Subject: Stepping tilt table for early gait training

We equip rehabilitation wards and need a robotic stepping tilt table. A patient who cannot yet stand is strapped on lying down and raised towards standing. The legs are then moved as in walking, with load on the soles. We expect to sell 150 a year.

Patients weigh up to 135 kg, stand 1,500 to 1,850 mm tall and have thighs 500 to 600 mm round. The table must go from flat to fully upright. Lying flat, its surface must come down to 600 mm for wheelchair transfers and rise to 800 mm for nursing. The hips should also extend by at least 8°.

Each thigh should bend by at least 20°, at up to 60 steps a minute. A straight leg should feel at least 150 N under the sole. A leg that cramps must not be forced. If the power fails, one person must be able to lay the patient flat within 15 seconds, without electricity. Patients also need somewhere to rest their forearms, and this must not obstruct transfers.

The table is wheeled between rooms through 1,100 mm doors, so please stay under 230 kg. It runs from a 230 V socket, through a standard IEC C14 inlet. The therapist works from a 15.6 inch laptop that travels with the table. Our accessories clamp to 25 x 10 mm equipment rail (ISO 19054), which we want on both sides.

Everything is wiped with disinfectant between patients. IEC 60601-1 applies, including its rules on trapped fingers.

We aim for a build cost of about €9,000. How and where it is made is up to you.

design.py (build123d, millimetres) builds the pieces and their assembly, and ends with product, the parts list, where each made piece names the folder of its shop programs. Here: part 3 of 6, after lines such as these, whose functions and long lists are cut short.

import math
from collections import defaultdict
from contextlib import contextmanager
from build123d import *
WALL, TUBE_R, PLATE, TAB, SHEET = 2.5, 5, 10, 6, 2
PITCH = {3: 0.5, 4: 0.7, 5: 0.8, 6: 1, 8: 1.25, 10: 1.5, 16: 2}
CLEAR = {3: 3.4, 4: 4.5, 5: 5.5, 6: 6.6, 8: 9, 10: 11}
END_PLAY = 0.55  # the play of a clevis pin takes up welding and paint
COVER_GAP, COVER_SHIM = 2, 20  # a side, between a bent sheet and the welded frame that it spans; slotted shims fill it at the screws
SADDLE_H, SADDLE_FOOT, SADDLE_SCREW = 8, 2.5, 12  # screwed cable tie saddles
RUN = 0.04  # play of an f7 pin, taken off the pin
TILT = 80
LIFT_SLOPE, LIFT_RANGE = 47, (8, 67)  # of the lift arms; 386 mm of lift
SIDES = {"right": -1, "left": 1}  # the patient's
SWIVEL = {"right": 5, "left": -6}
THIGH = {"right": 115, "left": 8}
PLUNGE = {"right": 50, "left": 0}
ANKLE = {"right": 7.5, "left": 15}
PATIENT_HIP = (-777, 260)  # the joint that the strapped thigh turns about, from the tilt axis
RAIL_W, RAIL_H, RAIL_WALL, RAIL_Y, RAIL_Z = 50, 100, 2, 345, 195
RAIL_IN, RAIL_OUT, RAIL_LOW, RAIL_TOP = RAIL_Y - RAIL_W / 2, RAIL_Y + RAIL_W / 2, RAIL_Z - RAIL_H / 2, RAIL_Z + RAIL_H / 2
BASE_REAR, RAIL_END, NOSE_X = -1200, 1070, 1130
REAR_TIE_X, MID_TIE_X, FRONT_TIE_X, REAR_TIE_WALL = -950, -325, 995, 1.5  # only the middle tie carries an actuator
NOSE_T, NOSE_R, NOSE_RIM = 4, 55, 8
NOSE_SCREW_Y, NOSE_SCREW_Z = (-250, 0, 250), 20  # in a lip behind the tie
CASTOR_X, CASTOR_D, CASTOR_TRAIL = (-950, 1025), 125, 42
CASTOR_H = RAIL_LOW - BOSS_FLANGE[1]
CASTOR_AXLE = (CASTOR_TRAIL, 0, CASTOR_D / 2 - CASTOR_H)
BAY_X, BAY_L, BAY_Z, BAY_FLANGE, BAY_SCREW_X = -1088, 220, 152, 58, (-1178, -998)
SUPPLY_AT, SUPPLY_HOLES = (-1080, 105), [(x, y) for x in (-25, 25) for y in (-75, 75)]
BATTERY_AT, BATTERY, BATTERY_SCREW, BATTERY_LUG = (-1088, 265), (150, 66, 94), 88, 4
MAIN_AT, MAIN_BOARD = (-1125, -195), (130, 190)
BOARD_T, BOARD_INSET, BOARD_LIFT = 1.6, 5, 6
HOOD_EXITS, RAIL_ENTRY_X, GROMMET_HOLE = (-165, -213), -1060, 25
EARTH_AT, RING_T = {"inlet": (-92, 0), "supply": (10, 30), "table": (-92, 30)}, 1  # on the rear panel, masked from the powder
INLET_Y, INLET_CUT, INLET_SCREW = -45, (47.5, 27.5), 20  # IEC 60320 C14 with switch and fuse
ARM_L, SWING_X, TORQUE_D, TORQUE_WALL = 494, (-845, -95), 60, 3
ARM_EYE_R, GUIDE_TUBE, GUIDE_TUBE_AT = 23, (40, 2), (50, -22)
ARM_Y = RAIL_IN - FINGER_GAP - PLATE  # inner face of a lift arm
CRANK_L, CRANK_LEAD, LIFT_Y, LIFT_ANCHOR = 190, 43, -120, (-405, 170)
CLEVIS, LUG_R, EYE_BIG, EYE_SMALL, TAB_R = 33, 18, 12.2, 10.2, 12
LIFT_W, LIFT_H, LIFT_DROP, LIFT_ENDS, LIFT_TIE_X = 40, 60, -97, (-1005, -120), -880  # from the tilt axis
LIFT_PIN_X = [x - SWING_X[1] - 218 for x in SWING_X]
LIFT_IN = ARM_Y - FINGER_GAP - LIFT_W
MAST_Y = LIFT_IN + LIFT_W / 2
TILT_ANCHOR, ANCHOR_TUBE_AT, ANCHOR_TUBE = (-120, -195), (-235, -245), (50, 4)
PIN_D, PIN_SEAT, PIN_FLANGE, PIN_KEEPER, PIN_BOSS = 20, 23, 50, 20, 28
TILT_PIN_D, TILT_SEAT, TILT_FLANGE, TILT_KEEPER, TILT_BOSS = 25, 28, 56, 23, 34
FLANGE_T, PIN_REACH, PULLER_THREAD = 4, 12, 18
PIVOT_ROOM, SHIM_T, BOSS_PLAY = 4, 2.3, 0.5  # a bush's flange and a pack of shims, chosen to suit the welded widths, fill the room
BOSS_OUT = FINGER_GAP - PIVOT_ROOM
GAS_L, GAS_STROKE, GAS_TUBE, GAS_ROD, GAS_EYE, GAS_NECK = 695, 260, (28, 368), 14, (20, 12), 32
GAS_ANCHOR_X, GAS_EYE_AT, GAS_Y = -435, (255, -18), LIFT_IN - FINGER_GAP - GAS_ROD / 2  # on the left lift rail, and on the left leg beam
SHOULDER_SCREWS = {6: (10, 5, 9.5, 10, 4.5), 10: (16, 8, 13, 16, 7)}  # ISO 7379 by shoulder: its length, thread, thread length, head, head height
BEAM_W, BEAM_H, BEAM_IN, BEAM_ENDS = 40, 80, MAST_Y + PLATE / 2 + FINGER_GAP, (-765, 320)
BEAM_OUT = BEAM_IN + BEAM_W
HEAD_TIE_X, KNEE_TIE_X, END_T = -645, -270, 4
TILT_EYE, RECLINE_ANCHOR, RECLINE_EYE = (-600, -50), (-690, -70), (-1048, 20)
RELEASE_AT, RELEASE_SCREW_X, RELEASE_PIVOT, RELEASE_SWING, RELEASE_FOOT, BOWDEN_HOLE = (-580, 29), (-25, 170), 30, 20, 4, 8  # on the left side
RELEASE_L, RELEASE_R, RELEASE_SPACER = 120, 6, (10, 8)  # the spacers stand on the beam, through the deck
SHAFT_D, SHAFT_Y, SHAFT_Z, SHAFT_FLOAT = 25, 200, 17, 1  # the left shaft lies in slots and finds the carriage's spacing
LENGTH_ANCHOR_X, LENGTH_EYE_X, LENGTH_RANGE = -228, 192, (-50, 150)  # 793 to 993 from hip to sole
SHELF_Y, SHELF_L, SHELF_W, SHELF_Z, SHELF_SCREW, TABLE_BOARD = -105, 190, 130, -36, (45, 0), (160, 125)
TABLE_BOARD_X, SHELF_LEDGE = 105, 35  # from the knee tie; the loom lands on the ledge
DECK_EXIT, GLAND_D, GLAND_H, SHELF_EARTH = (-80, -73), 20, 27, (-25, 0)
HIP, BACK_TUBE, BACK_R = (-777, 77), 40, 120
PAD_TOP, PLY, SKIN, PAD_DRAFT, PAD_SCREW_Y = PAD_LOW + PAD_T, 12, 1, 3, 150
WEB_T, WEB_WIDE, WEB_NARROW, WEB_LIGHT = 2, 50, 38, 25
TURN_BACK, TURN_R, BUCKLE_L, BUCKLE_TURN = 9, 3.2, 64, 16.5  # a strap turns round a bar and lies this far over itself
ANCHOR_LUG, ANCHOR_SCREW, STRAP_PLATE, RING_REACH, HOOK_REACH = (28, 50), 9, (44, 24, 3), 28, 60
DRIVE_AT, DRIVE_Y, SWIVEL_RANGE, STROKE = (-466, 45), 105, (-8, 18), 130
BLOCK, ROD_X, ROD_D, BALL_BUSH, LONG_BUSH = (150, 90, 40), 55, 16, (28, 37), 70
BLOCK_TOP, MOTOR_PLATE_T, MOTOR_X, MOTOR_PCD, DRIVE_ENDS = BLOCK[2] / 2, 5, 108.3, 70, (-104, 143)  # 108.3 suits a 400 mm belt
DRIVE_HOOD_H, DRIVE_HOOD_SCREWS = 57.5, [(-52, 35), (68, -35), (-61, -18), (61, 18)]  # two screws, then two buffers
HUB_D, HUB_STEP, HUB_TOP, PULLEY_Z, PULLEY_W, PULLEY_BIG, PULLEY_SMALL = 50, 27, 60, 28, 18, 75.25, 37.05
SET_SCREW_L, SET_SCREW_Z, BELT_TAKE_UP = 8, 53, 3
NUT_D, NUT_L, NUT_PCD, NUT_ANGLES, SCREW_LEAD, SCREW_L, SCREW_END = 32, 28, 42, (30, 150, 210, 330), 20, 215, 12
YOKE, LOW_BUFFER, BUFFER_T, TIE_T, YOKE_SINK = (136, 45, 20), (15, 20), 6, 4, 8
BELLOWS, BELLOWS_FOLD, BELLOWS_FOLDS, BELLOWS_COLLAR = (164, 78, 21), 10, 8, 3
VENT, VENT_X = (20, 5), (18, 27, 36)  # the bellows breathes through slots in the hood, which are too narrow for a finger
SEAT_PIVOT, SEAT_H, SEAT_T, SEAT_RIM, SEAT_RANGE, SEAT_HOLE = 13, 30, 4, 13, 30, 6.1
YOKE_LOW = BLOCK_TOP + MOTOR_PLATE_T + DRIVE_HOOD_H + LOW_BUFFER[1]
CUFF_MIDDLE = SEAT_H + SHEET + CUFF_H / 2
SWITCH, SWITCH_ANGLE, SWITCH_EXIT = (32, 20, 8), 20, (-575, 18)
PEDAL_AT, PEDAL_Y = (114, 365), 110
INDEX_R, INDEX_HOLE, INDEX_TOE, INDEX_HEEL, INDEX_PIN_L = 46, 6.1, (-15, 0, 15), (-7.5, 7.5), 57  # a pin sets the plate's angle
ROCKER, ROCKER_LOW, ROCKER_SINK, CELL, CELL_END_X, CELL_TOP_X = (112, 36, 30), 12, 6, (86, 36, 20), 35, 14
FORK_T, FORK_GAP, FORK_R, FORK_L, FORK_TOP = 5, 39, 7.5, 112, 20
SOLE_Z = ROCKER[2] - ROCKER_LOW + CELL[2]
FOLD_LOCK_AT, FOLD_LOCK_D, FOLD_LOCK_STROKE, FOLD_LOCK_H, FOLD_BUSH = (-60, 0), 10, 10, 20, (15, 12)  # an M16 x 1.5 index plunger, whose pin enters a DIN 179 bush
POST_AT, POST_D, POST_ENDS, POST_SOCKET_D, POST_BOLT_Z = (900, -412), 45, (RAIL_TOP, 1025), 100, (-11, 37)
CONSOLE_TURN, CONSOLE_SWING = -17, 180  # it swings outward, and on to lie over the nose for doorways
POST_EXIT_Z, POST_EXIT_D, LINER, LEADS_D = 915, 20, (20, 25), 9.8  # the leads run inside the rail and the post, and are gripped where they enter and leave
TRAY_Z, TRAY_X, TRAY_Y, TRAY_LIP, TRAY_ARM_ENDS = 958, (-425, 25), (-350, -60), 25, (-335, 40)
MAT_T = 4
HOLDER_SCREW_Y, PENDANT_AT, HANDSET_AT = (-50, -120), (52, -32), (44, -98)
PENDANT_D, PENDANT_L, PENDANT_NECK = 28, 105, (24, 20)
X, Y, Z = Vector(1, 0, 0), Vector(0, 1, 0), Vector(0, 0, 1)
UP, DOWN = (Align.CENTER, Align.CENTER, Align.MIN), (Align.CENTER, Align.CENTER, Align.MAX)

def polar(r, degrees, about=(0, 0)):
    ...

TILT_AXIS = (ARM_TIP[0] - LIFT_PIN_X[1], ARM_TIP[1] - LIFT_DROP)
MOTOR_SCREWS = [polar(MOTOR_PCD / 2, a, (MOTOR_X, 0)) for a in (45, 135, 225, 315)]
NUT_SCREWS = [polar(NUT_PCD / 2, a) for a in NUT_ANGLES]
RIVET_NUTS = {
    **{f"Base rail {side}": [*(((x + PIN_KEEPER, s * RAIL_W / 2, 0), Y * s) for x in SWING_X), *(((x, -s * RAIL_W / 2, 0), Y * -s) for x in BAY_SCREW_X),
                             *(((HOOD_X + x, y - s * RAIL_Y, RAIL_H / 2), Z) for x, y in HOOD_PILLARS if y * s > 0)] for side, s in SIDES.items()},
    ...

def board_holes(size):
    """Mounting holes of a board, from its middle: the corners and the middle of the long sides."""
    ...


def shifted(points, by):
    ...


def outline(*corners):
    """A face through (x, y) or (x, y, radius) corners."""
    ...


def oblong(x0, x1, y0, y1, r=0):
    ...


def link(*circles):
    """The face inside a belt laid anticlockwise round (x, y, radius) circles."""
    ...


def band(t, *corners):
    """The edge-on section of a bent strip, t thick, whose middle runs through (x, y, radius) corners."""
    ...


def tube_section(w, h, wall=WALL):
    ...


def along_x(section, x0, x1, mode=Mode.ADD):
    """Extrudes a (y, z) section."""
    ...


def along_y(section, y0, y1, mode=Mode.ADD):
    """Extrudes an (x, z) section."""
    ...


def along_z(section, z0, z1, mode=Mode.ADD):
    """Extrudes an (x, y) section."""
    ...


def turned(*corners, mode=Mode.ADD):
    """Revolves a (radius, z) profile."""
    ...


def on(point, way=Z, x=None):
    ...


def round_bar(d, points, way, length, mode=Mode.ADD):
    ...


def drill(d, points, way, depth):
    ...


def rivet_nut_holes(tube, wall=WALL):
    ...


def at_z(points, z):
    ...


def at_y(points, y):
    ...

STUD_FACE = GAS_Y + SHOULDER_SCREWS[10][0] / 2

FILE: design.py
def make_tray_arm():
    with BuildPart() as arm:
        along_y(tube_section(LIFT_H, LIFT_W), *TRAY_ARM_ENDS)
        drill(POST_D + 0.3, [(0, 0, LIFT_W / 2)], -Z, LIFT_W)
        rivet_nut_holes("Tray arm")
    return arm.part


def make_laptop_tray():
    y0, y1 = TRAY_Y[0] + SHEET / 2, TRAY_Y[1] - SHEET / 2
    with BuildPart() as tray:
        along_x(band(SHEET, (y0, -TRAY_LIP), (y0, -SHEET / 2, 3), (y1, -SHEET / 2, 3), (y1, -TRAY_LIP)), *TRAY_X)
        fillet(tray.edges().filter_by(Axis.Y).group_by(Axis.Z)[0], 12)
    return tray.part


def make_tray_mat():
    with BuildPart() as mat:
        along_z(oblong(TRAY_X[0] + 12, -36, TRAY_Y[0] + 8, TRAY_Y[1] - 8, 8), 0, MAT_T)
    return mat.part


def make_handset_holder():
    (x, y), fork = HANDSET_AT, 33.75  # the tapered handset sits in it
    with BuildPart() as holder:
        along_z(outline((0, -140, 4), (x + 18, -140, 4), (x + 18, y - fork, 3), (x, y - fork), (x, y + fork), (72, y + fork, 10), (72, -10, 15), (30, -10, 4), (0, -38, 4)), 0, SHEET)
        drill(CLEAR[5], [(12, y) for y in HOLDER_SCREW_Y], Z, SHEET)
        drill(PENDANT_NECK[0] + 0.5, [PENDANT_AT], Z, SHEET)
        along_z(oblong(PENDANT_AT[0], 80, PENDANT_AT[1] - 4, PENDANT_AT[1] + 4), 0, SHEET, Mode.SUBTRACT)  # lets the lead out
        along_z(oblong(HANDSET_AT[0] - 11, HANDSET_AT[0] - 7, HANDSET_AT[1] - 16, HANDSET_AT[1] + 16, 1), 0, SHEET, Mode.SUBTRACT)  # for the handset's hook
    return holder.part


PENDANT_OUTSIDE = [(PENDANT_NECK[0] / 2 - 1, -PENDANT_NECK[1]), (PENDANT_NECK[0] / 2, 1 - PENDANT_NECK[1]), (PENDANT_NECK[0] / 2, 0), (PENDANT_D / 2, 0), (PENDANT_D / 2, PENDANT_L - PENDANT_NECK[1])]


# ================================================================ Bought parts
SCREW_HEADS = {"ISO4762": {4: (7, 4, 3), 5: (8.5, 5, 4), 6: (10, 6, 5), 8: (13, 8, 6), 10: (16, 10, 8)},
               "ISO7380": {3: (5.7, 1.65, 2), 4: (7.6, 2.2, 2.5), 5: (9.5, 2.75, 3), 6: (10.5, 3.3, 4), 8: (14, 4.4, 5)},
               "ISO10642": {6: (13.44, 3.72, 4)}}  # head diameter, height, key
SCREW_KINDS = {"Cap": "ISO4762", "Button": "ISO7380", "Countersunk": "ISO10642"}
# Actuators: pin to pin when drawn in, stroke, newtons
ACTUATORS = {"Lift": (362, 185, 10000), "Tilt": (500, 300, 10000), "Recline": (345, 25, 8000), "Length": (370, 200, 6000)}
# By force: eye, lug, slot, rod, tube, motor, motor length, gearbox height
ACTUATOR_SIZES = {10000: (EYE_BIG, 32, 0, 30, 50, 60, 115, 55), **dict.fromkeys((6000, 8000), (EYE_SMALL, 28, TAB + 0.4, 25, 38, 46, 92, 45))}


def screw_size(name):
    kind, _, size = name.split()
    return (SCREW_KINDS[kind], *map(int, size[1:].split("x")))


def make_screw(name):
    standard, d, long = screw_size(name)
    head, k, key = SCREW_HEADS[standard][d]
    tip = [(0, -long), (0.4 * d, -long), (d / 2, 0.1 * d - long)]
    with BuildPart() as screw:
        if standard == "ISO10642":
            turned(*tip, (d / 2, -k), (head / 2, 0), (0, 0))
        elif standard == "ISO7380":
            turned(*tip, (d / 2, 0), (head / 2, 0), (head / 2, 0.2 * k), (0.3 * head, k, 0.3 * k), (0, k))
        else:
            turned(*tip, (d / 2, 0), (head / 2, 0), (head / 2, k, 0.1 * d), (0, k))
        with BuildSketch(Plane.XY.offset(0 if standard == "ISO10642" else k)):
            RegularPolygon(key / 2, 6, major_radius=False)
        extrude(amount=-0.6 * k, mode=Mode.SUBTRACT)
    return screw.part


def make_ring(bore, outside, high):
    with BuildPart() as ring:
        Cylinder(outside / 2, high, align=UP)
        if bore:
            drill(bore, [(0, 0)], Z, high)
    return ring.part


def make_revolved(*corners):
    with BuildPart() as piece:
        turned(*corners)
    return piece.part


def make_bush(bore, outside, long, flange):
    t = (outside - bore) / 2
    return make_revolved((bore / 2, t - long), (outside / 2 - 0.3, t - long), (outside / 2, t - long + 0.6), (outside / 2, 0), (flange / 2, 0), (flange / 2, t), (bore / 2, t))


def make_clevis_pin(d, grip, groove, clip):
    r = (d - RUN) / 2
    return make_revolved((0, 3), (r + 3, 3), (r + 3, 0), (r, 0), (r, -grip), (groove / 2, -grip), (groove / 2, -grip - clip - 0.05), (r, -grip - clip - 0.05), (r, -grip - 4), (r - 1, -grip - 5), (0, -grip - 5))


def make_dowel(d, long):
    r = (d + 0.012) / 2  # m6
    return make_revolved((0, 0), (r - 0.3, 0), (r, 1), (r, long - 1), (r - 0.3, long), (0, long))


def make_e_clip(groove, outside, t):
    with BuildPart() as clip:
        Cylinder(outside / 2, t, align=UP)
        drill(groove, [(0, 0)], Z, t)
        along_z(oblong(0, outside, -0.42 * groove, 0.42 * groove), 0, t, Mode.SUBTRACT)
    return clip.part


def make_cover_shim():
    with BuildPart() as shim:
        Box(COVER_SHIM, COVER_SHIM, COVER_GAP, align=UP)
        fillet(shim.edges().filter_by(Axis.Z), 2)
        along_z(link((0, 0, CLEAR[5] / 2), (COVER_SHIM, 0, CLEAR[5] / 2)), 0, COVER_GAP, Mode.SUBTRACT)
    return shim.part


def make_hexagon(flats, high, bore, deep, stud=0):
    with BuildPart() as piece:
        with BuildSketch():
            RegularPolygon(flats / 2, 6, major_radius=False)
        extrude(amount=high)
        drill(bore, [(0, 0, high)], -Z, deep)
        if stud:
            Cylinder(bore / 2, stud, align=DOWN)
    return piece.part


def make_flange_nut():
    with BuildPart() as nut:
        add(make_hexagon(7, 4.6, 4, 4.6))
        turned((2, 0), (5, 0), (5, 0.8), (3.5, 1.5), (2, 1.5))
    return nut.part

def make_shoulder_screw(d):
    long, size, thread_long, head, k = SHOULDER_SCREWS[d]
    r, neck, tip = d / 2 - 0.01, size / 2 - 0.7 * PITCH[size], -thread_long
    with BuildPart() as screw:
        turned((0, tip), (neck, tip), (size / 2, tip + 0.6), (size / 2, -2), (neck, -2), (neck, 0), (r, 0), (r, long), (head / 2, long), (head / 2, long + k, 0.6), (0, long + k))
        with BuildSketch(Plane.XY.offset(long + k)):
            RegularPolygon(d / 4, 6, major_radius=False)
        extrude(amount=-0.55 * k, mode=Mode.SUBTRACT)
    return screw.part


def make_snap_bushing():
    r = GROMMET_HOLE / 2 - 0.1
    with BuildPart() as bushing:
        turned((LEADS_D / 2, 4, 1), (r + 2, 4, 1), (r + 2, 0), (r, 0), (r, -RAIL_WALL - 0.2), (r + 0.5, -RAIL_WALL - 0.2), (r - 0.3, -9), (r - 1.2, -9), (r - 1.2, 0), (LEADS_D / 2, 0, 1))
        with PolarLocations(0, 4, angular_range=180):
            Box(2 * GROMMET_HOLE, 1.2, 9, align=DOWN, mode=Mode.SUBTRACT)
    return bushing.part


def make_cable_liner():
    """Its lip grips the leads, so that they twist in the post alone."""
    d, long = LINER
    with BuildPart() as liner:
        Cylinder(d / 2, long, align=UP)
        drill(LEADS_D, [(0, 0)], Z, long)
        for z, way in ((0, Z), (long, -Z)):
            drill(d - 3, [(0, 0, z)], way, long / 2 - 2)
    return liner.part


def make_deck_gland():
    """Its seal has a hole for each lead; they are drawn as one"""
    with BuildPart() as gland:
        add(make_hexagon(25, 6.5, 8, 6.5))
        turned((0, -9), (GLAND_D / 2, -9), (GLAND_D / 2, 1), (12, 1), (12, GLAND_H, 6), (0, GLAND_H))
        drill(8.9, [(0, 0)], Z, GLAND_H)
        drill(14, [(0, 0, -9)], Z, GLAND_H)
    return gland.part


def make_post_grommet():
    """As the post's wall bends it. Its holes for the three leads are drawn as one"""
    ring = lambda outer, inner: Face(Wire.make_circle(outer), [Wire.make_circle(inner)])
    r = POST_D / 2
    with BuildPart() as grommet:
        round_bar(POST_EXIT_D + 5, [(0, 0, 0)], -Y, POST_D)
        along_z(ring(r, r - SHEET), -POST_D, POST_D, Mode.SUBTRACT)
        round_bar(POST_EXIT_D, [(0, 0, 0)], -Y, POST_D)
        along_z(ring(r + 2, r - SHEET - 2), -POST_D, POST_D, Mode.INTERSECT)
        drill(LEADS_D, [(0, 0, 0)], -Y, POST_D)
    return grommet.part


def ribbed_plug(section, wall):
    """The ribs are sold 1 mm over the tube's bore and are drawn as it bends them"""
    with BuildPart() as plug:
        along_z(section(0), 0, 3)
        fillet(plug.edges().group_by(Axis.Z)[-1], 1.5)
        along_z(section(wall + 1.2), -10, 0)
        for z in (-3, -6, -9):
            along_z(section(wall), z, z + 0.9)
        along_z(section(wall + 2.4), -10, 0, Mode.SUBTRACT)
    return plug.part


def make_tube_plug(w, h):
    return ribbed_plug(lambda inset: oblong(inset - w / 2, w / 2 - inset, inset - h / 2, h / 2 - inset, max(TUBE_R - inset, 3)), WALL)


def make_round_plug(d, wall):
    return ribbed_plug(lambda inset: Face(Wire.make_circle(d / 2 - inset)), wall)


def make_tie_mount():
    with BuildPart() as mount:
        Box(20, 20, 2, align=UP)
        Box(10, 10, 6, align=UP)
        with Locations((0, 0, 2)):
            Box(5.5, 12, 2, align=UP, mode=Mode.SUBTRACT)
    return mount.part


def make_tie_saddle():
    with BuildPart() as saddle:
        along_z(oblong(-SADDLE_SCREW - 6, 6, -7, 7, 3), 0, SADDLE_FOOT)
        Box(10, 10, SADDLE_H, align=UP)
        with Locations((0, 0, SADDLE_H - 4)):
            Box(5.5, 12, 2, align=UP, mode=Mode.SUBTRACT)
        drill(CLEAR[5], [(-SADDLE_SCREW, 0)], Z, SADDLE_FOOT)
    return saddle.part


def make_castor_stem():
    return make_revolved((0, 25), (7, 25), (8, 24), (8, 0), (16, 0), (16, -5), (8, -5), (8, -36), (0, -36))


def make_castor_body():
    x, _, z = CASTOR_AXLE
    with BuildPart() as body:
        along_y(link((0, -32, 20), (x, z, 52)), -15, 15)
        round_bar(42, [(0, 0, -5)], -Z, 13)
        along_y(outline((x + 45, z - 22), (x + 92, z - 34, 3), (x + 94, z - 25, 3), (x + 45, z - 4)), -14, 14)  # brake pedal
        drill(16.1, [(0, 0, -5)], -Z, 32)
        drill(12.1, [(x, -15, z)], Y, 30)
    return body.part


def make_castor_wheels():
    r = CASTOR_D / 2 - 11
    half = [(6, 15.5), (r, 15.5), (r, 38), (r - 8, 41, 10), (0, 43)]
    return make_revolved(*half, *[(c[0], -c[1], *c[2:]) for c in half[::-1]])


def make_castor_tyre():
    r = CASTOR_D / 2
    return make_revolved((r - 11, -11), (r, -11, 6), (r, 11, 6), (r - 11, 11))


def make_actuator(name):
    closed, _, force = ACTUATORS[name]
    eye, lug, slot, rod, tube, motor, can, gear = ACTUATOR_SIZES[force]
    low, top = lug / 2 + 4, closed - rod / 2 - eye / 2 - 4
    with BuildPart() as housing:
        along_z(link((-motor, 0, motor / 2 + 3), (0, 0, motor / 2 + 3)), low, low + gear)
        fillet(housing.edges().group_by(Axis.Z)[0] + housing.edges().group_by(Axis.Z)[-1], 2.5)
        along_y(outline((-lug / 2, -lug / 2, lug / 2), (lug / 2, -lug / 2, lug / 2), (lug / 2, low), (-lug / 2, low)), -lug / 2, lug / 2)
        drill(eye, [(0, -lug / 2, 0)], Y, lug)
        if slot:
            Box(lug, slot, lug + 2, mode=Mode.SUBTRACT)
        round_bar(tube, [(0, 0, low + gear)], Z, top - low - gear)
        round_bar(motor - 4, [(-motor, 0, low + gear)], Z, can)
        drill(rod + 0.3, [(0, 0, low + gear)], Z, closed)
        gland, way = actuator_lead(name)
        round_bar(12, [gland], -way, 8)
    return housing.part


def actuator_lead(name):
    """Where the lead leaves its gland, and which way."""
    _, lug, _, _, _, motor, can, gear = ACTUATOR_SIZES[ACTUATORS[name][2]]
    low, side = lug / 2 + 4, motor / 2 + 7
    return {"Recline": ((5 - motor - side, 0, low + gear + 45), -X), "Length": ((-motor, 0, low + gear + can + 4), Z),
            "Lift": ((0, side, low + 15), Y), "Tilt": ((0, side, low + 15), Y)}[name]


def make_actuator_rod(name):
    closed, _, force = ACTUATORS[name]
    eye, lug, slot, rod, _, _, _, gear = ACTUATOR_SIZES[force]
    low, neck, tip = lug / 2 + 4 + gear, closed - 20, closed + rod / 2
    with BuildPart() as ram:
        turned((0, low), (rod / 2, low), (rod / 2, neck), (lug / 2, neck), (lug / 2, tip - 2), (lug / 2 - 2, tip), (0, tip))
        drill(eye, [(0, -rod, closed)], Y, 2 * rod)
        if slot:
            with Locations((0, 0, closed)):
                Box(2 * rod, slot, lug + 2, mode=Mode.SUBTRACT)
    return ram.part


def gas_spring_eye(z, toward):
    (d, t), neck = GAS_EYE, z + toward * GAS_NECK
    round_bar(d, [(0, -t / 2, z)], Y, t)
    along_y(oblong(-8, 8, *sorted((z, neck))), -t / 2, t / 2)
    drill(10.1, [(0, -t / 2, z)], Y, t)


def make_gas_spring():
    (d, long), bore = GAS_TUBE, GAS_ROD / 2 + 0.1
    with BuildPart() as tube:
        turned((0, GAS_NECK), (d / 2, GAS_NECK, 3), (d / 2, GAS_NECK + long, 3), (bore, GAS_NECK + long), (bore, GAS_NECK + 6), (0, GAS_NECK + 6))
        gas_spring_eye(0, 1)
    return tube.part


def make_gas_spring_rod():
    with BuildPart() as rod:
        round_bar(GAS_ROD, [(0, 0, GAS_L - GAS_NECK)], -Z, GAS_L - GAS_STROKE - 2 * GAS_NECK - 6)
        gas_spring_eye(GAS_L, -1)
    return rod.part


def make_release_base():
    """The lever's tip rests on a step of its nose, so that leaning on it does nothing, and the nose turns clothes aside."""
    top, rest, nose, (tail, toe) = RELEASE_PIVOT + RELEASE_R + 2, RELEASE_PIVOT - RELEASE_R, RELEASE_L + RELEASE_R + 1, RELEASE_SCREW_X
    with BuildPart() as base:
        along_y(outline((tail - 8, 0), (toe + 8, 0), (toe + 8, RELEASE_FOOT), (toe - 8, RELEASE_FOOT, 3), (nose + 8, top, 8), (nose, top), (nose, rest), (nose - 15, rest), (nose - 15, RELEASE_FOOT, 3),
                        (14, RELEASE_FOOT, 3), (14, top, 8), (-14, top, 8), (-14, RELEASE_FOOT, 3), (tail - 8, RELEASE_FOOT)), -7, 7)
        along_x(oblong(-3.1, 3.1, rest, top), -14, 14, Mode.SUBTRACT)
        drill(5.1, [(0, -7, RELEASE_PIVOT)], Y, 14)
        drill(CLEAR[5], [(x, 0) for x in RELEASE_SCREW_X], Z, RELEASE_FOOT)
        r, low = BOWDEN_HOLE / 2 - 0.3, -RELEASE_SPACER[1] - BEAM_W - 2
        turned((2.7, 0), (r, 0), (r, low + 0.5), (r - 0.5, low), (2.7, low))  # the ferrule takes the cable through the beam
    return base.part


def make_release_lever():
    """Lies along the table's flank, and releases only while it is pulled away from it."""
    with BuildPart() as lever:
        along_y(link((0, 0, RELEASE_R), (RELEASE_L, 0, RELEASE_R), (*polar(-5, -RELEASE_SWING), RELEASE_R)), -3, 3)
        round_bar(5, [(0, -7, 0)], Y, 14)
    return lever.part


def make_power_supply():
    with BuildPart() as supply:
        Box(124, 225, 41, align=UP)
        along_x(oblong(-113, -95, 27, 42), -62, 62, Mode.SUBTRACT)  # terminal strip
        drill(56, [(0, 60, 41)], -Z, 1)  # fan
        drill(4, SUPPLY_HOLES, Z, 5)
    return supply.part


def make_battery():
    with BuildPart() as battery:
        Box(*BATTERY, align=UP)
        fillet(battery.edges().filter_by(Axis.Z), 3)
        along_z(link((-BATTERY_SCREW, 0, 10), (BATTERY_SCREW, 0, 10)), 0, BATTERY_LUG)
        drill(CLEAR[5], [(-BATTERY_SCREW, 0), (BATTERY_SCREW, 0)], Z, BATTERY_LUG)
    return battery.part


def make_fused_inlet():
    with BuildPart() as inlet:
        along_z(outline((-26, -15.5, 2), (-8, -15.5), (0, -28, 4), (8, -15.5), (26, -15.5, 2), (26, 15.5, 2), (8, 15.5), (0, 28, 4), (-8, 15.5), (-26, 15.5, 2)), 0, 3)
        along_z(oblong(-23.5, 23.5, -13.5, 13.5, 2), -24, 0)
        along_z(oblong(-22, -5, -12, 12, 2), -14, 3, Mode.SUBTRACT)
        along_z(oblong(8, 21, -10, 10, 1), 3, 6)  # rocker
        drill(CLEAR[3], [(0, -INLET_SCREW), (0, INLET_SCREW)], Z, 3)
    return inlet.part


SERVO_LEAD, CELL_LEAD = (0, -34, -65), (0, CELL[1] / 2 + 5, CELL[2] / 2)


def make_servo():
    with BuildPart() as servo:
        along_z(oblong(-30, 30, -30, 30, 3), -135, 0)
        round_bar(12, [SERVO_LEAD], Y, 4)
        Cylinder(25, 3, align=UP)
        drill(14.1, [(0, 0, 3)], -Z, 33)
        drill(5, shifted(MOTOR_SCREWS, (-MOTOR_X, 0)), -Z, 10)
    return servo.part


def make_servo_shaft():
    with BuildPart() as shaft:
        Cylinder(7, 60)
        along_z(oblong(0, 9, -2.5, 2.5), 8, 28)  # DIN 6885 key 5 x 5
    return shaft.part


def make_motor_pulley():
    r, bore = PULLEY_SMALL / 2, 14.02 / 2
    with BuildPart() as pulley:
        turned((bore, -1.5), (r + 3, -1.5), (r + 3, 0), (r, 0), (r, PULLEY_W), (r + 3, PULLEY_W), (r + 3, PULLEY_W + 1.5), (bore, PULLEY_W + 1.5))
        along_z(oblong(0, 9.3, -2.5, 2.5), -2, PULLEY_W + 2, Mode.SUBTRACT)
        drill(5, [(0, 0, PULLEY_W / 2)], Y, r)
    return pulley.part


def make_nut_pulley():
    bore, r, top = HUB_D / 2, PULLEY_BIG / 2, HUB_TOP - PULLEY_Z - 0.5
    with BuildPart() as pulley:
        turned((bore, 0), (r, 0), (r, PULLEY_W), (bore + SET_SCREW_L, PULLEY_W), (bore + SET_SCREW_L, top), (bore, top))
        for way in (X, Y):
            drill(5, [(0, 0, SET_SCREW_Z - PULLEY_Z)], way, r)
    return pulley.part


def make_set_screw():
    with BuildPart() as screw:
        turned((0, -SET_SCREW_L), (1.9, -SET_SCREW_L), (2.5, 0.6 - SET_SCREW_L), (2.5, 0), (0, 0))
        with BuildSketch():
            RegularPolygon(1.25, 6, major_radius=False)
        extrude(amount=-3, mode=Mode.SUBTRACT)
    return screw.part


def make_toothed_belt():
    """Belt and pulleys are drawn without their teeth"""
    with BuildPart() as belt:
        along_z(link((0, 0, PULLEY_BIG / 2 + 1.7), (MOTOR_X, 0, PULLEY_SMALL / 2 + 1.7)), 0, 15)
        along_z(link((0, 0, PULLEY_BIG / 2), (MOTOR_X, 0, PULLEY_SMALL / 2)), 0, 15, Mode.SUBTRACT)
    return belt.part


def make_ball_nut():
    with BuildPart() as nut:
        turned((8.05, -NUT_L), (NUT_D / 2 - 0.02, -NUT_L), (NUT_D / 2 - 0.02, 0), (26.5, 0), (26.5, 10), (8.05, 10))
        drill(CLEAR[4], NUT_SCREWS, Z, 10)
    return nut.part


def make_ball_screw():
    r = (SCREW_END - 0.02) / 2
    with BuildPart() as screw:
        turned((0, -SCREW_L), (7, -SCREW_L), (8, 1 - SCREW_L), (8, 0), (r, 0), (r, YOKE[2] - 1), (r - 0.5, YOKE[2] - 0.5), (0, YOKE[2] - 0.5))
        drill(4, [(0, -8, 5)], Y, 16)
    return screw.part


def make_bellows(side):
    """Shuts in the gap under the yoke, with its buffers, rods and screw."""
    (long, wide, r), top, cloth = BELLOWS, LOW_BUFFER[1] + THIGH[side], 2
    rise = (top - SKIN - BELLOWS_COLLAR) / (2 * BELLOWS_FOLDS)
    creases = [(BELLOWS_COLLAR + k * rise, 0 if k % 2 else BELLOWS_FOLD) for k in range(2 * BELLOWS_FOLDS + 1)]
    plan = lambda z, inset: Pos(0, 0, z) * oblong(inset - long / 2, long / 2 - inset, inset - wide / 2, wide / 2 - inset, r - inset)
    with BuildPart() as bellows:
        loft([plan(*c) for c in ((0, BELLOWS_FOLD), *creases, (top, BELLOWS_FOLD))], ruled=True)
        loft([plan(z, inset + cloth) for z, inset in ((SKIN, BELLOWS_FOLD), *creases)], ruled=True, mode=Mode.SUBTRACT)
        along_z(link((-ROD_X, 0, VENT[0] / 2), (ROD_X, 0, VENT[0] / 2)), 0, top, Mode.SUBTRACT)
        drill(LOW_BUFFER[0] + 2, DRIVE_HOOD_SCREWS[2:], Z, SKIN)
    return bellows.part


SWITCH_LEAD = (SWITCH[0] / 2 + 8, 0, SWITCH[2] / 2)


def make_cuff_switch():
    """Senses the steel cradle through the saddle."""
    with BuildPart() as switch:
        Box(*SWITCH, align=UP)
        fillet(switch.edges().filter_by(Axis.Z), 2)
        round_bar(6, [SWITCH_LEAD], -X, 8)
    return switch.part


def make_load_cell():
    with BuildPart() as cell:
        Box(*CELL, align=UP)
        round_bar(8, [CELL_LEAD], -Y, 5)
        for s in (-1, 1):
            along_y(oblong(*sorted((s * 24, s * 50)), CELL[2] - 2, CELL[2]), -20, 20, Mode.SUBTRACT)
        along_y(oblong(-26, 26, 0, 2), -20, 20, Mode.SUBTRACT)
        drill(6, [(s * CELL_END_X, 0) for s in (-1, 1)], Z, 14)
        drill(6, [(s * CELL_TOP_X, 0, CELL[2]) for s in (-1, 1)], -Z, 14)
    return cell.part


def make_lock_lever():
    with BuildPart() as lever:
        turned((0, 0), (3.2, 0), (4, 0.8), (4, 25), (8, 25), (10, 36), (10, 50, 3), (0, 50))
        along_y(outline((0, 37), (80, 52, 2), (80, 59, 2), (0, 48)), -6, 6)
    return lever.part


def make_index_pin():
    """Its locking balls are not drawn"""
    r = (6 - RUN) / 2
    return make_revolved((0, -INDEX_PIN_L), (r - 1, -INDEX_PIN_L), (r, 1 - INDEX_PIN_L), (r, 0), (5, 0), (5, 8, 2), (11, 11, 2), (11, 18, 3), (3, 18), (3, 21, 1), (0, 21))


def make_star_knob(stud, d=8):
    k = d / 8
    with BuildPart() as knob:
        turned((0, 0), (0.4 * d, 0), (d / 2, 0.1 * d), (d / 2, stud), (9 * k, stud), (9 * k, stud + 8 * k), (21 * k, stud + 10 * k, 2), (21 * k, stud + 23 * k, 4), (0, stud + 23 * k))
        drill(12 * k, [(*polar(24 * k, a * 360 / 7), stud) for a in range(7)], Z, 24 * k)
    return knob.part


def make_fold_plunger():
    """Its spring is not drawn"""
    with BuildPart() as sleeve:
        add(make_hexagon(19, 6, 6.1, 6))
        turned((3.05, -PLATE), (8, -PLATE), (8, FOLD_LOCK_H), (3.05, FOLD_LOCK_H))
        drill(FOLD_LOCK_D, [(0, 0, -PLATE)], Z, PLATE + 6 + FOLD_LOCK_STROKE)
    return sleeve.part


def make_fold_plunger_pin():
    r, tip, top = (FOLD_LOCK_D - RUN) / 2, -PLATE - FOLD_LOCK_STROKE, FOLD_LOCK_H
    return make_revolved((0, tip), (r - 1, tip), (r, tip + 1), (r, 6), (3, 6), (3, top), (8, top), (8, top + 8, 3), (15, top + 10, 1), (15, top + 17, 3), (0, top + 18))


def make_ball_knob():
    with BuildPart() as knob:
        with Locations((0, 0, 17)):
            Sphere(20)
        split(bisect_by=Plane.XY)
        drill(10, [(0, 0)], Z, 17)
    return knob.part


def make_buckle(web):
    """Tongue and catch are drawn as one"""
    x, y, low, high = BUCKLE_L / 2, (web + 1) / 2, -WEB_T / 2, TURN_BACK + WEB_T / 2
    with BuildPart() as buckle:
        along_z(oblong(-x, x, -y - 4, y + 4, 3.5), low, 14)
        fillet(buckle.edges().group_by(Axis.Z)[-1], 3)
        for s in (-1, 1):
            along_y(oblong(*sorted((s * 12, s * x)), low, high), -y, y, Mode.SUBTRACT)
            along_y(oblong(*sorted((s * 22, s * x)), low + WEB_T, high - WEB_T, 2), -y, y)
        along_z(oblong(-22, 0, -12, 12, 3), 12, 14, Mode.SUBTRACT)  # release button
    return buckle.part


def make_buckle_button():
    with BuildPart() as button:
        along_z(oblong(-21.8, -0.2, -11.8, 11.8, 3), 12, 14.5)
        fillet(button.edges().group_by(Axis.Z)[-1], 1)
    return button.part


def make_strap_slide(web):
    """Grips both plies of a doubled strap."""
    y = (web + 1) / 2
    with BuildPart() as slide:
        along_z(oblong(-6, 6, -y - 3, y + 3, 2), -WEB_T / 2, TURN_BACK + 3)
        along_z(oblong(-2.5, 2.5, -y, y), -WEB_T, TURN_BACK + 3, Mode.SUBTRACT)
        with Locations((0, 0, 0), (0, 0, TURN_BACK)):
            Box(14, 2 * y, WEB_T, mode=Mode.SUBTRACT)
    return slide.part


EYE_Y, EYE_Z = (WEB_NARROW + 1) / 2, (WEB_T / 2, TURN_BACK - WEB_T / 2)


def make_anchor_ring():
    with BuildPart() as ring:
        for out, mode in ((5, Mode.ADD), (0, Mode.SUBTRACT)):
            bar, bow, y = TURN_R + out, -RING_REACH - out, EYE_Y + out
            along_z(outline((bar, -y, out + 0.4), (bar, y, out + 0.4), (bow, y, y - 4), (bow, -y, y - 4)), *EYE_Z, mode)
    return ring.part


def make_snap_hook():
    """Its gate is drawn shut, as part of it"""
    with BuildPart() as hook:
        for out, mode in ((5, Mode.ADD), (0, Mode.SUBTRACT)):
            along_z(oblong(-TURN_R - out, 4 + out, -EYE_Y - out, EYE_Y + out, out + 0.4), *EYE_Z, mode)
            along_z(link((15, 0, 4 + out), (HOOK_REACH - 7.2, 0, 8 + out)), *EYE_Z, mode)
    return hook.part


def make_laptop():
    """Open, with its origin under the middle of the hinge."""
    with BuildPart() as laptop:
        along_z(oblong(-175, 175, -240, 0, 8), 0, 24)
        along_z(oblong(-155, 155, -140, -30, 3), 23, 24, Mode.SUBTRACT)  # keyboard
        along_z(oblong(-50, 50, -225, -160, 3), 23.5, 24, Mode.SUBTRACT)  # touch pad
        lid = Plane((0, -4, 20), x_dir=X, z_dir=(0, -math.cos(math.radians(3)), math.sin(math.radians(3))))
        extrude(lid * oblong(-175, 175, 0, 268, 8), 8, dir=lid.z_dir)
        extrude(lid.offset(7) * oblong(-165, 165, 35, 256), 1, dir=lid.z_dir, mode=Mode.SUBTRACT)  # screen
    return laptop.part


def make_handset():
    """Hangs by its hook, whose underside lies at z = 0; the keys face +x."""
    with BuildPart() as handset:
        along_x(outline((-34, 14, 10), (-30, -185, 16), (30, -185, 16), (34, 14, 10)), 0, 22)
        fillet(handset.faces().sort_by(Axis.X)[-1].edges(), 5)
        along_y(outline((0, 0), (0, 4), (-10.5, 4, 2), (-10.5, -14), (-7.5, -14), (-7.5, 0)), -14, 14)
        with BuildSketch(Plane.YZ.offset(22)):
            with Locations((0, -82)):
                with GridLocations(23, 28, 2, 5):
                    RectangleRounded(19, 16, 4)
        extrude(amount=1.2)
        round_bar(12, [(11, 0, -185)], -Z, 25)
    return handset.part


def make_stop_pendant():
    return make_revolved((0, -PENDANT_NECK[1]), *PENDANT_OUTSIDE, (6.1, PENDANT_OUTSIDE[-1][1]), (6.1, PENDANT_OUTSIDE[-1][1] - 20), (0, PENDANT_OUTSIDE[-1][1] - 20))


# ================================================================ Places, in the order of assembly
def leg_pose(side, stroke):
    """The angles of a drive and of its cuff, as the strapped thigh leads them about the patient's hip."""
    hip, drawn, r = Vector(PATIENT_HIP) - Vector(DRIVE_AT), *(YOKE_LOW + SEAT_PIVOT + out for out in (THIGH[side], stroke))
    radius = (Vector(polar(drawn, 90 + SWIVEL[side])) - hip).length
    swivel = math.degrees(math.atan2(hip.Y, hip.X) - math.acos((hip.length ** 2 + r ** 2 - radius ** 2) / (2 * hip.length * r))) - 90
    pivot = Vector(polar(r, 90 + swivel)) - hip
    return swivel, math.degrees(math.atan2(pivot.Y, pivot.X) + math.asin(CUFF_MIDDLE / radius)) - swivel


PLACES, BODIES, JOINS, ORDER = defaultdict(list), defaultdict(list), [], []
JOINTS, LOOPS, STOPS, COUPLES, SPRINGS, SLINGS, DRIVES = [], [], [], [], [], [], []
BENCH = [ORDER]

FLOOR = Location()
LIFT = Pos(TILT_AXIS[0], 0, TILT_AXIS[1])
TABLE = LIFT * Rot(0, TILT, 0)
SWINGS = [Pos(x, 0, RAIL_Z) * Rot(0, -LIFT_SLOPE, 0) for x in SWING_X]
CONSOLE = Pos(*POST_AT) * Rot(0, 0, CONSOLE_TURN)
DRIVE = {side: TABLE * Pos(DRIVE_AT[0], s * DRIVE_Y, DRIVE_AT[1]) * Rot(0, -SWIVEL[side], 0) for side, s in SIDES.items()}
ROCK = {side: leg_pose(side, THIGH[side])[1] for side in SIDES}
SEAT = {side: DRIVE[side] * Pos(0, 0, YOKE_LOW + THIGH[side] + SEAT_PIVOT) * Rot(0, -ROCK[side], 0) for side in SIDES}
PEDAL = {side: TABLE * on((PEDAL_AT[0], s * PEDAL_Y, PEDAL_AT[1]), -X, Z) for side, s in SIDES.items()}
SOLE = {side: PEDAL[side] * Pos(0, 0, PLUNGE[side]) * Rot(0, ANKLE[side], 0) for side in SIDES}
CELL_AT = {side: SOLE[side] * Pos(0, 0, SOLE_Z - CELL[2]) * Rot(0, 0, 90 + 90 * s) for side, s in SIDES.items()}
SHELF = TABLE * Pos(KNEE_TIE_X + BEAM_W / 2, SHELF_Y, 0)
ACTUATOR_AT, BENCH_HOLDS = {}, {}


def point(frame, p=(0, 0, 0)):
    return [round(v, 4) for v in (frame * Pos(Vector(p))).position]


def heading(frame, way=Z):
    return [round(v, 6) for v in (frame * Pos(Vector(way).normalized())).position - frame.position]


def upright(y, t=PLATE, x=0, z=0):
    """Stands a plate drawn in (x, z) on edge, with the middle of its thickness at y."""
    return Pos(x, y + t / 2, z) * Rot(90, 0, 0)


def copy_of(piece, body, place):
    PLACES[piece].append(place)
    BODIES[body].append(f"{piece}-{len(PLACES[piece])}")
    return BODIES[body][-1]


def put(piece, body, place, way=Z, travel=60, **joins):
    """One step: the copy comes from `way`, in its own axes (or is laid in place), and is joined as weld=, press=, ... say."""
    name = copy_of(piece, body, place)
    BENCH[-1].append({"put": [name], "in_place": way} if isinstance(way, str) else {"put": [name], "from": heading(place, way), "travel": travel})
    for how, others in joins.items():
        JOINS.extend([name, other, how] for other in ([others] if isinstance(others, str) else others))
    return name


def thread_on(pieces, body, place, web, how="clamp"):
    names = [copy_of(piece, body, place) for piece in pieces]
    BENCH[-1].append({"put": names, "along": web})
    JOINS.append([names[0], web, how])
    return names[0]


def way_in(way, travel, last):
    """`last` is a final move across, from the place outward."""
    return {"path": [list(last), list(Vector(way) * travel)]} if last else {"from": list(way), "travel": travel}


def put_unit(parts, way, travel, last=None):
    names = [copy_of(*part) for part in parts]
    BENCH[-1].append({"put": names, **way_in(way, travel, last)})
    return names


def screws(piece, body, frame, points, way):
    """Each has a nylon locking patch on its thread"""
    return put_unit([(piece, body, frame * on(p, way)) for p in points], heading(frame, way), screw_size(piece)[2] + 2)


@contextmanager
def group(name, way, travel, last=None):
    BENCH.append([])
    yield
    steps = BENCH.pop()
    BENCH[-1].extend([{"group": name, "steps": steps}, {"put": ["@" + name], **way_in(way, travel, last)}])


def joint(name, kind, parent, child, frame, at=(0, 0, 0), axis=Y, **more):
    JOINTS.append({"name": name, "type": kind, "on": parent, "moves": child, "at": point(frame, at), "axis": heading(frame, axis), **more})


def stop(name, at, *between):
    STOPS.append({"joint": name, "at": at, "between": list(between)})


def set_rivet_nuts(body, *tubes):
    for tube in tubes:
        piece, k = tube.rsplit("-", 1)
        for p, out in RIVET_NUTS[piece]:
            put("Rivet nut", body, PLACES[piece][int(k) - 1] * on(p, out), Z, 15, crimp=tube)  # it is upset to a collar behind the wall


def pivot_pin(piece, body, place, keeper, grip, shims="Shim pack 20", way=X):
    """Shims take up the side play where the pin comes out, `grip` under its flange."""
    put(shims, body, place * Pos(0, 0, -grip - SHIM_T), way, 60)
    put(piece, body, place, travel=grip + PIVOT_ROOM + PIN_REACH + 2)
    screws("Button screw M5x16", body, place, [(keeper, 0, FLANGE_T)], Z)


CLEVIS_PINS = {"Clevis pin 12": (12, CLEVIS + 2 * PLATE + END_PLAY, 9, 1.1), "Clevis pin 10": (10, ACTUATOR_SIZES[6000][1] + END_PLAY, 8, 1), "Ankle pin": (12, FORK_GAP + 2 * FORK_T + END_PLAY, 9, 1.1)}


def clevis_pin(piece, body, place):
    """A pin along the place's y, and its clip."""
    _, grip, groove, clip = CLEVIS_PINS[piece]
    head = place * on((0, (grip - END_PLAY) / 2, 0), Y, X)
    pin = put(piece, body, head, travel=grip + 8)
    put(f"E clip {groove}", body, head * Pos(0, 0, -grip - clip - 0.02), -X, 20)
    return pin


def actuator(name, parent, child, rear, front, motor_side, way, travel=120, pins=0, last=None):
    """Hangs an actuator between two pins, which closes a loop."""
    closed, _, force = ACTUATORS[name]
    line, low = Vector(front) - Vector(rear), name.lower()
    across = Vector(motor_side) - line.normalized() * Vector(motor_side).dot(line.normalized())
    place = ACTUATOR_AT[name] = on(rear, line, -across)
    out = line.length - closed
    parts = put_unit([(f"{name} actuator", f"{low} actuator", place), (f"{name} actuator rod", f"{low} rod", place * Pos(0, 0, out))], heading(place, way), travel, last)
    pin = "Clevis pin 12" if force == 10000 else "Clevis pin 10"
    clevis_pin(pin, parent if force == 10000 else f"{low} actuator", place * Rot(0, 180, pins))
    clevis_pin(pin, child if force == 10000 else f"{low} rod", place * Pos(0, 0, line.length) * Rot(0, 180, pins))
    joint(f"{low} actuator swing", "hinge", parent, f"{low} actuator", place)
    joint(f"{low} stroke", "slide", f"{low} actuator", f"{low} rod", place, (0, 0, closed - 60), Z)
    LOOPS.append({"between": [f"{low} rod", child], "at": front, "axis": heading(place, Y)})
    return parts


def board(piece, body, frame, size):
    """A board on clinched stand-offs; the frame lies on the sheet's top."""
    put(piece, body, frame * Pos(0, 0, BOARD_LIFT))
    screws("Button screw M3x6", body, frame, at_z(board_holes(size), BOARD_LIFT + BOARD_T), Z)


def standoffs(body, frame, size, sheet):
    for p in at_z(board_holes(size), -SHEET):
        put("Board standoff", body, frame * Pos(p), -Z, 12, press=sheet)


def earth_stud(body, place, sheet):
    put("Earth stud", body, place * Pos(0, 0, -SHEET), -Z, 15, press=sheet)
    put("Earth nut", body, place * Pos(0, 0, RING_T), Z, 15)


def build_base():
    rails = [put("Base rail right", "base", Pos(0, -RAIL_Y, RAIL_Z))]
    ties = [put("Rear tie", "base", Pos(REAR_TIE_X, 0, RAIL_Z), Y, weld=rails),
            put("Base tie", "base", Pos(MID_TIE_X, 0, LIFT_ANCHOR[1]) * Rot(0, 90, 0), Y, weld=rails),
            put("Nose tie", "base", Pos(FRONT_TIE_X, 0, RAIL_Z), Y, weld=rails)]
    rails.append(put("Base rail left", "base", Pos(0, RAIL_Y, RAIL_Z), Y, weld=ties))
    panel = put("Rear panel", "base", on((BASE_REAR - SHEET, 0, RAIL_Z), X, Y), -Z, weld=rails)
    for s, rail in zip((-1, 1), rails):
        put("Base lug", "base", upright(LIFT_Y + s * (CLEVIS + PLATE) / 2, PLATE, *LIFT_ANCHOR), -X, weld=ties[1])
        for x in CASTOR_X:
            put("Castor boss", "base", Pos(x, s * RAIL_Y, RAIL_LOW), -Z, weld=rail)
        for x in SWING_X:
            put("Base boss", "base", on((x, s * RAIL_IN, RAIL_Z), Y * -s), weld=rail)
    for z in POST_BOLT_Z:
        put("Rail sleeve", "base", on((POST_AT[0], -RAIL_IN, RAIL_Z + z), Y), weld=rails[0])
    set_rivet_nuts("base", *rails, ties[2])
    put("Fused inlet", "base", INLET, Z, 40)
    screws("Button screw M3x10", "base", INLET, [(0, s * INLET_SCREW, 3) for s in (-1, 1)], Z)
    for s in (-1, 1):
        put("Inlet nut", "base", INLET * on((0, s * INLET_SCREW, -SHEET), -Z), Z, 8)
    bay = Pos(0, 0, BAY_Z)
    with group("electrics", (0, 0, -1), 130):
        tray = put("Electrics tray", "base", bay)
        standoffs("base", bay * Pos(MAIN_AT), MAIN_BOARD, tray)
        for s in (-1, 1):
            put("Clinch nut", "base", bay * Pos(BATTERY_AT) * on((s * BATTERY_SCREW, 0, -SHEET), -Z), Z, 5, press=tray)
        put("Power supply", "base", bay * Pos(SUPPLY_AT))
        screws("Button screw M4x6", "base", bay, at_z(shifted(SUPPLY_HOLES, SUPPLY_AT), -SHEET), -Z)
        put("Battery", "base", bay * Pos(BATTERY_AT))
        screws("Button screw M5x12", "base", bay * Pos(BATTERY_AT), [(s * BATTERY_SCREW, 0, BATTERY_LUG) for s in (-1, 1)], Z)
        board("Main board", "base", bay * Pos(MAIN_AT), MAIN_BOARD)
    for s in (-1, 1):
        for x in BAY_SCREW_X:
            put("Cover shim", "base", on((x, s * RAIL_IN, RAIL_Z), Y * -s, -Z), -X)
        screws("Button screw M5x16", "base", FLOOR, [(x, s * (RAIL_IN - COVER_GAP - SHEET), RAIL_Z) for x in BAY_SCREW_X], Y * -s)
    for place in PANEL_STUDS.values():
        earth_stud("base", place, panel)
    put("Snap bushing", "base", Pos(RAIL_ENTRY_X, -RAIL_Y, RAIL_TOP), Z, 14, snap=rails[0])
    for (side, s), rail in zip(SIDES.items(), rails):
        put(f"Nose cap {side}", "base", Pos(RAIL_END, s * RAIL_Y, RAIL_Z), X, glue=rail)
        for x, end in zip(CASTOR_X, ("rear", "front")):
            name, place = f"{end} {side} castor", Pos(x, s * RAIL_Y, CASTOR_H) * Rot(0, 0, -90)
            axle = place * on(CASTOR_AXLE, Y)
            put_unit([("Castor stem", "base", place), ("Castor body", name, place), ("Castor wheels", name + " wheels", axle),
                      *[("Castor tyre", name + " wheels", axle * Pos(0, 0, z)) for z in (-27, 27)]], [0, 0, -1], 40)
            joint(name + " swivel", "hinge", "base", name, place, (0, 0, -20), Z)
            joint(name + " roll", "hinge", name, name + " wheels", axle, axis=Z)  # the pedal locks swivel and roll inside the castor
    put("Nose cover", "base", Pos(FRONT_TIE_X, 0, RAIL_Z), Z, 110)
    screws("Button screw M5x16", "base", FLOOR, [(FRONT_TIE_X - RAIL_W / 2 - NOSE_T, y, RAIL_Z + NOSE_SCREW_Z) for y in NOSE_SCREW_Y], -X)


INLET = on((BASE_REAR - SHEET, INLET_Y, RAIL_Z), -X, Y)
PANEL_STUDS = {wire: on((BASE_REAR, y, RAIL_Z + z), X, Z) for wire, (y, z) in EARTH_AT.items()}

def build_lift():
    for body, swing, shaft, lever in zip(("rear swing", "front swing"), SWINGS, ("Torque tube", "Guide tube"), ("Lift arm", "Guide arm")):
        with group(body, (0, 0, 1), 150):
            tube = put(shaft, body, swing if body == "rear swing" else swing * Pos(at_y([GUIDE_TUBE_AT], 0)[0]))
            if body == "rear swing":
                for s in (1, -1):
                    put("Lift crank", body, swing * Rot(0, -CRANK_LEAD, 0) * upright(LIFT_Y + s * (CLEVIS + PLATE) / 2), Z, 240, weld=tube)
            arms = [put(lever, body, swing * upright(s * (ARM_Y + PLATE / 2)), Z * -s, weld=tube) for s in (-1, 1)]
            for s, arm in zip((-1, 1), arms):
                put("Bush 20", body, swing * on((0, s * (ARM_Y + PLATE), 0), Y * s), Z, 15, press=arm)
                put("Bush 20", body, swing * on((ARM_L, s * ARM_Y, 0), Y * -s), Z, 15, press=arm)
        for s in (-1, 1):
            pivot_pin("Base pin", "base", on((swing.position.X, s * RAIL_OUT, RAIL_Z), Y * s, X), PIN_KEEPER, RAIL_W + BOSS_OUT)
    by = actuator("Lift", "base", "rear swing", [LIFT_ANCHOR[0], LIFT_Y, LIFT_ANCHOR[1]], point(SWINGS[0] * Rot(0, -CRANK_LEAD, 0), (CRANK_L, LIFT_Y, 0)), Z, -X, 200)
    body = "lift frame"
    with group(body, (0, 0, 1), 150):
        tube = put("Anchor tube", body, LIFT * Pos(ANCHOR_TUBE_AT[0], 0, ANCHOR_TUBE_AT[1]))
        for s in (-1, 1):
            put("Anchor lug", body, LIFT * upright(s * (CLEVIS + PLATE) / 2), Z * -s, MAST_Y, weld=tube)
        masts, rails = [put("Mast", body, LIFT * upright(s * MAST_Y), Z * -s, weld=tube) for s in (-1, 1)], []
        for (side, s), mast in zip(SIDES.items(), masts):
            middle = LIFT * Pos(0, s * MAST_Y, LIFT_DROP)
            with group(f"{side} lift rail", (-1, 0, 0), 120):
                rails.append(put(f"Lift rail {side}", body, middle))
                put("Lift rail cap", body, middle * on((LIFT_ENDS[1], 0, 0), X, Y), weld=rails[-1])
                for x in LIFT_PIN_X:
                    put("Lift boss", body, middle * on((x, s * LIFT_W / 2, 0), Y * s), weld=rails[-1])
            JOINS.append([rails[-1], mast, "weld"])
        put("Rail stud", body, LIFT * on((GAS_ANCHOR_X, STUD_FACE, LIFT_DROP), -Y), weld=rails[1])
        put("Lift tie", body, LIFT * Pos(LIFT_TIE_X, 0, LIFT_DROP), weld=rails)
        set_rivet_nuts(body, *rails)
        for s, mast, rail in zip((-1, 1), masts, rails):
            put("Bush 25", body, LIFT * on((0, s * (MAST_Y + PLATE / 2), 0), Y * s), Z, 15, press=mast)
            put("Tube plug 60", body, LIFT * on((LIFT_ENDS[0], s * MAST_Y, LIFT_DROP), -X, Y), Z, 15, press=rail)
    for s in (-1, 1):
        for x in LIFT_PIN_X:
            pivot_pin("Lift pin", body, LIFT * on((x, s * LIFT_IN, LIFT_DROP), Y * -s, X), PIN_KEEPER, LIFT_W + BOSS_OUT)
    # Each actuator has a potentiometer, checked against its Hall pulses. From these the controller stops any move of lift, tilt, leg length or recline
    # that would bring the foot box within 50 mm of the base rails' tops, or the hoop within 50 mm of the hood.
    joint("lift", "hinge", "base", "rear swing", SWINGS[0], axis=-Y, range=[a - LIFT_SLOPE for a in LIFT_RANGE], after={"tilt": -TILT})
    joint("front swing", "hinge", "base", "front swing", SWINGS[1], axis=-Y)
    joint("lift level", "hinge", "rear swing", body, SWINGS[0], (ARM_L, 0, 0))
    LOOPS.append({"between": [body, "front swing"], "at": point(SWINGS[1], (ARM_L, 0, 0)), "axis": [0, 1, 0]})
    DRIVES.append({"joint": "lift", "by": by, "rated": 1870, "peak": 1870, "speed": 1.5, "brake": True})  # at the bottom, where most is asked: 10 kN on 187 mm


def build_gas_spring():
    """Upright it pushes the table back with 630 N m, against 475 N m of the heaviest patient: the tilt actuator always pushes, and its release lays the table flat.
    It is fully shut 2.6 degrees past upright. With the table flat it is fully out, and there it is fitted and taken off without load; its eyes are screwed to suit the studs."""
    front, rear = point(TABLE, at_y([GAS_EYE_AT], GAS_Y)[0]), point(LIFT, (GAS_ANCHOR_X, GAS_Y, LIFT_DROP))
    line = Vector(rear) - Vector(front)
    place = on(front, line, Y.cross(line))
    put_unit([("Gas spring", "gas spring", place), ("Gas spring rod", "gas spring rod", place * Pos(0, 0, line.length - GAS_L))], heading(FLOOR, (3, 0, 1)), 520, (0, -10, 0))
    for body, (x, _, z) in (("leg frame", front), ("lift frame", rear)):
        put("Shoulder screw 10", body, on((x, STUD_FACE, z), -Y), Z, 32)
    joint("gas spring swing", "hinge", "leg frame", "gas spring", place)
    joint("gas spring stroke", "slide", "gas spring", "gas spring rod", place, (0, 0, GAS_TUBE[1]), Z)
    LOOPS.append({"between": ["gas spring rod", "lift frame"], "at": rear, "axis": [0, 1, 0]})


def build_leg_frame():
    body = "leg frame"
    with group(body, heading(TABLE), 300):
        beams = [put("Leg beam right", body, TABLE * Pos(0, -BEAM_IN - BEAM_W / 2, 0))]
        hip = put("Hip tie", body, TABLE * Pos(HEAD_TIE_X, 0, 0), Y, weld=beams)
        knee = put("Knee tie", body, TABLE * Pos(KNEE_TIE_X, 0, 0), Y, weld=beams)
        beams.append(put("Leg beam left", body, TABLE * Pos(0, BEAM_IN + BEAM_W / 2, 0), Y, weld=[hip, knee]))
        put("End plate", body, TABLE * on((BEAM_ENDS[1], 0, 0), X, Y), weld=beams)
        put("Beam stud", body, TABLE * on(at_y([GAS_EYE_AT], STUD_FACE)[0], -Y), weld=beams[1])
        put("Recline tab", body, TABLE * upright(0, TAB), -X, weld=hip)
        put("Length tab", body, TABLE * Pos(LENGTH_ANCHOR_X, 0, SHAFT_Z - TAB / 2), X, weld=knee)
        bushes = []
        for s, beam in zip((-1, 1), beams):
            put("Tilt lug", body, TABLE * upright(s * (CLEVIS + PLATE) / 2), X, weld=hip)
            put("Tilt boss", body, TABLE * on((0, s * BEAM_IN, 0), Y * -s), weld=beam)
            lug = put("Hip lug", body, TABLE * upright(s * (BEAM_IN - PLATE / 2)), Y, weld=beam)
            bushes.append(("Bush 20", TABLE * on((HIP[0], s * BEAM_IN, HIP[1]), Y * s), lug))
        for s in (-1, 1):
            for k in (-1, 1):
                face = s * DRIVE_Y + k * (BLOCK[1] / 2 + 1.5)
                cheek = put("Drive cheek", body, TABLE * upright(face + k * PLATE / 2, PLATE, *DRIVE_AT), X, weld=hip)
                bushes.append(("Bush 15", TABLE * on((DRIVE_AT[0], face, DRIVE_AT[1]), Y * -k), cheek))
        set_rivet_nuts(body, *beams, hip, knee)
        for piece, place, host in bushes:
            put(piece, body, place, Z, 15, press=host)
        for s, beam in zip((-1, 1), beams):
            put("Tube plug 80", body, TABLE * on((BEAM_ENDS[0], s * (BEAM_IN + BEAM_W / 2), 0), -X, Y), Z, 15, press=beam)
    for s in (-1, 1):
        pivot_pin("Tilt pin", body, TABLE * on((0, s * BEAM_OUT, 0), Y * s, -Z), TILT_KEEPER, BEAM_W + BOSS_OUT, "Shim pack 25", -X)
    joint("tilt", "hinge", "lift frame", body, TABLE, range=[-TILT, 90 - TILT])
    by = actuator("Tilt", "lift frame", body, point(LIFT, at_y([TILT_ANCHOR], 0)[0]), point(TABLE, at_y([TILT_EYE], 0)[0]), X, X, 260)
    DRIVES.append({"joint": "tilt", "by": by, "rated": 2100, "peak": 2100, "speed": 1.5, "brake": True})  # flat, where most is asked: 10 kN on 221 mm, less the gas spring's 100 N m
    build_gas_spring()
    with group("table electrics", heading(TABLE, -Z), 60):
        shelf, top = put("Board shelf", body, SHELF), SHELF * Pos(TABLE_BOARD_X, 0, SHELF_Z)
        standoffs(body, top, TABLE_BOARD, shelf)
        earth_stud(body, SHELF * on((SHEET, *SHELF_EARTH), X), shelf)
        BENCH_HOLDS["shelf"] = saddle(body, "Board shelf", 0, 6)
        board("Table board", body, top, TABLE_BOARD)
    screws("Button screw M5x16", body, SHELF, [(SHEET, s * SHELF_SCREW[0], SHELF_SCREW[1]) for s in (-1, 1)], X)
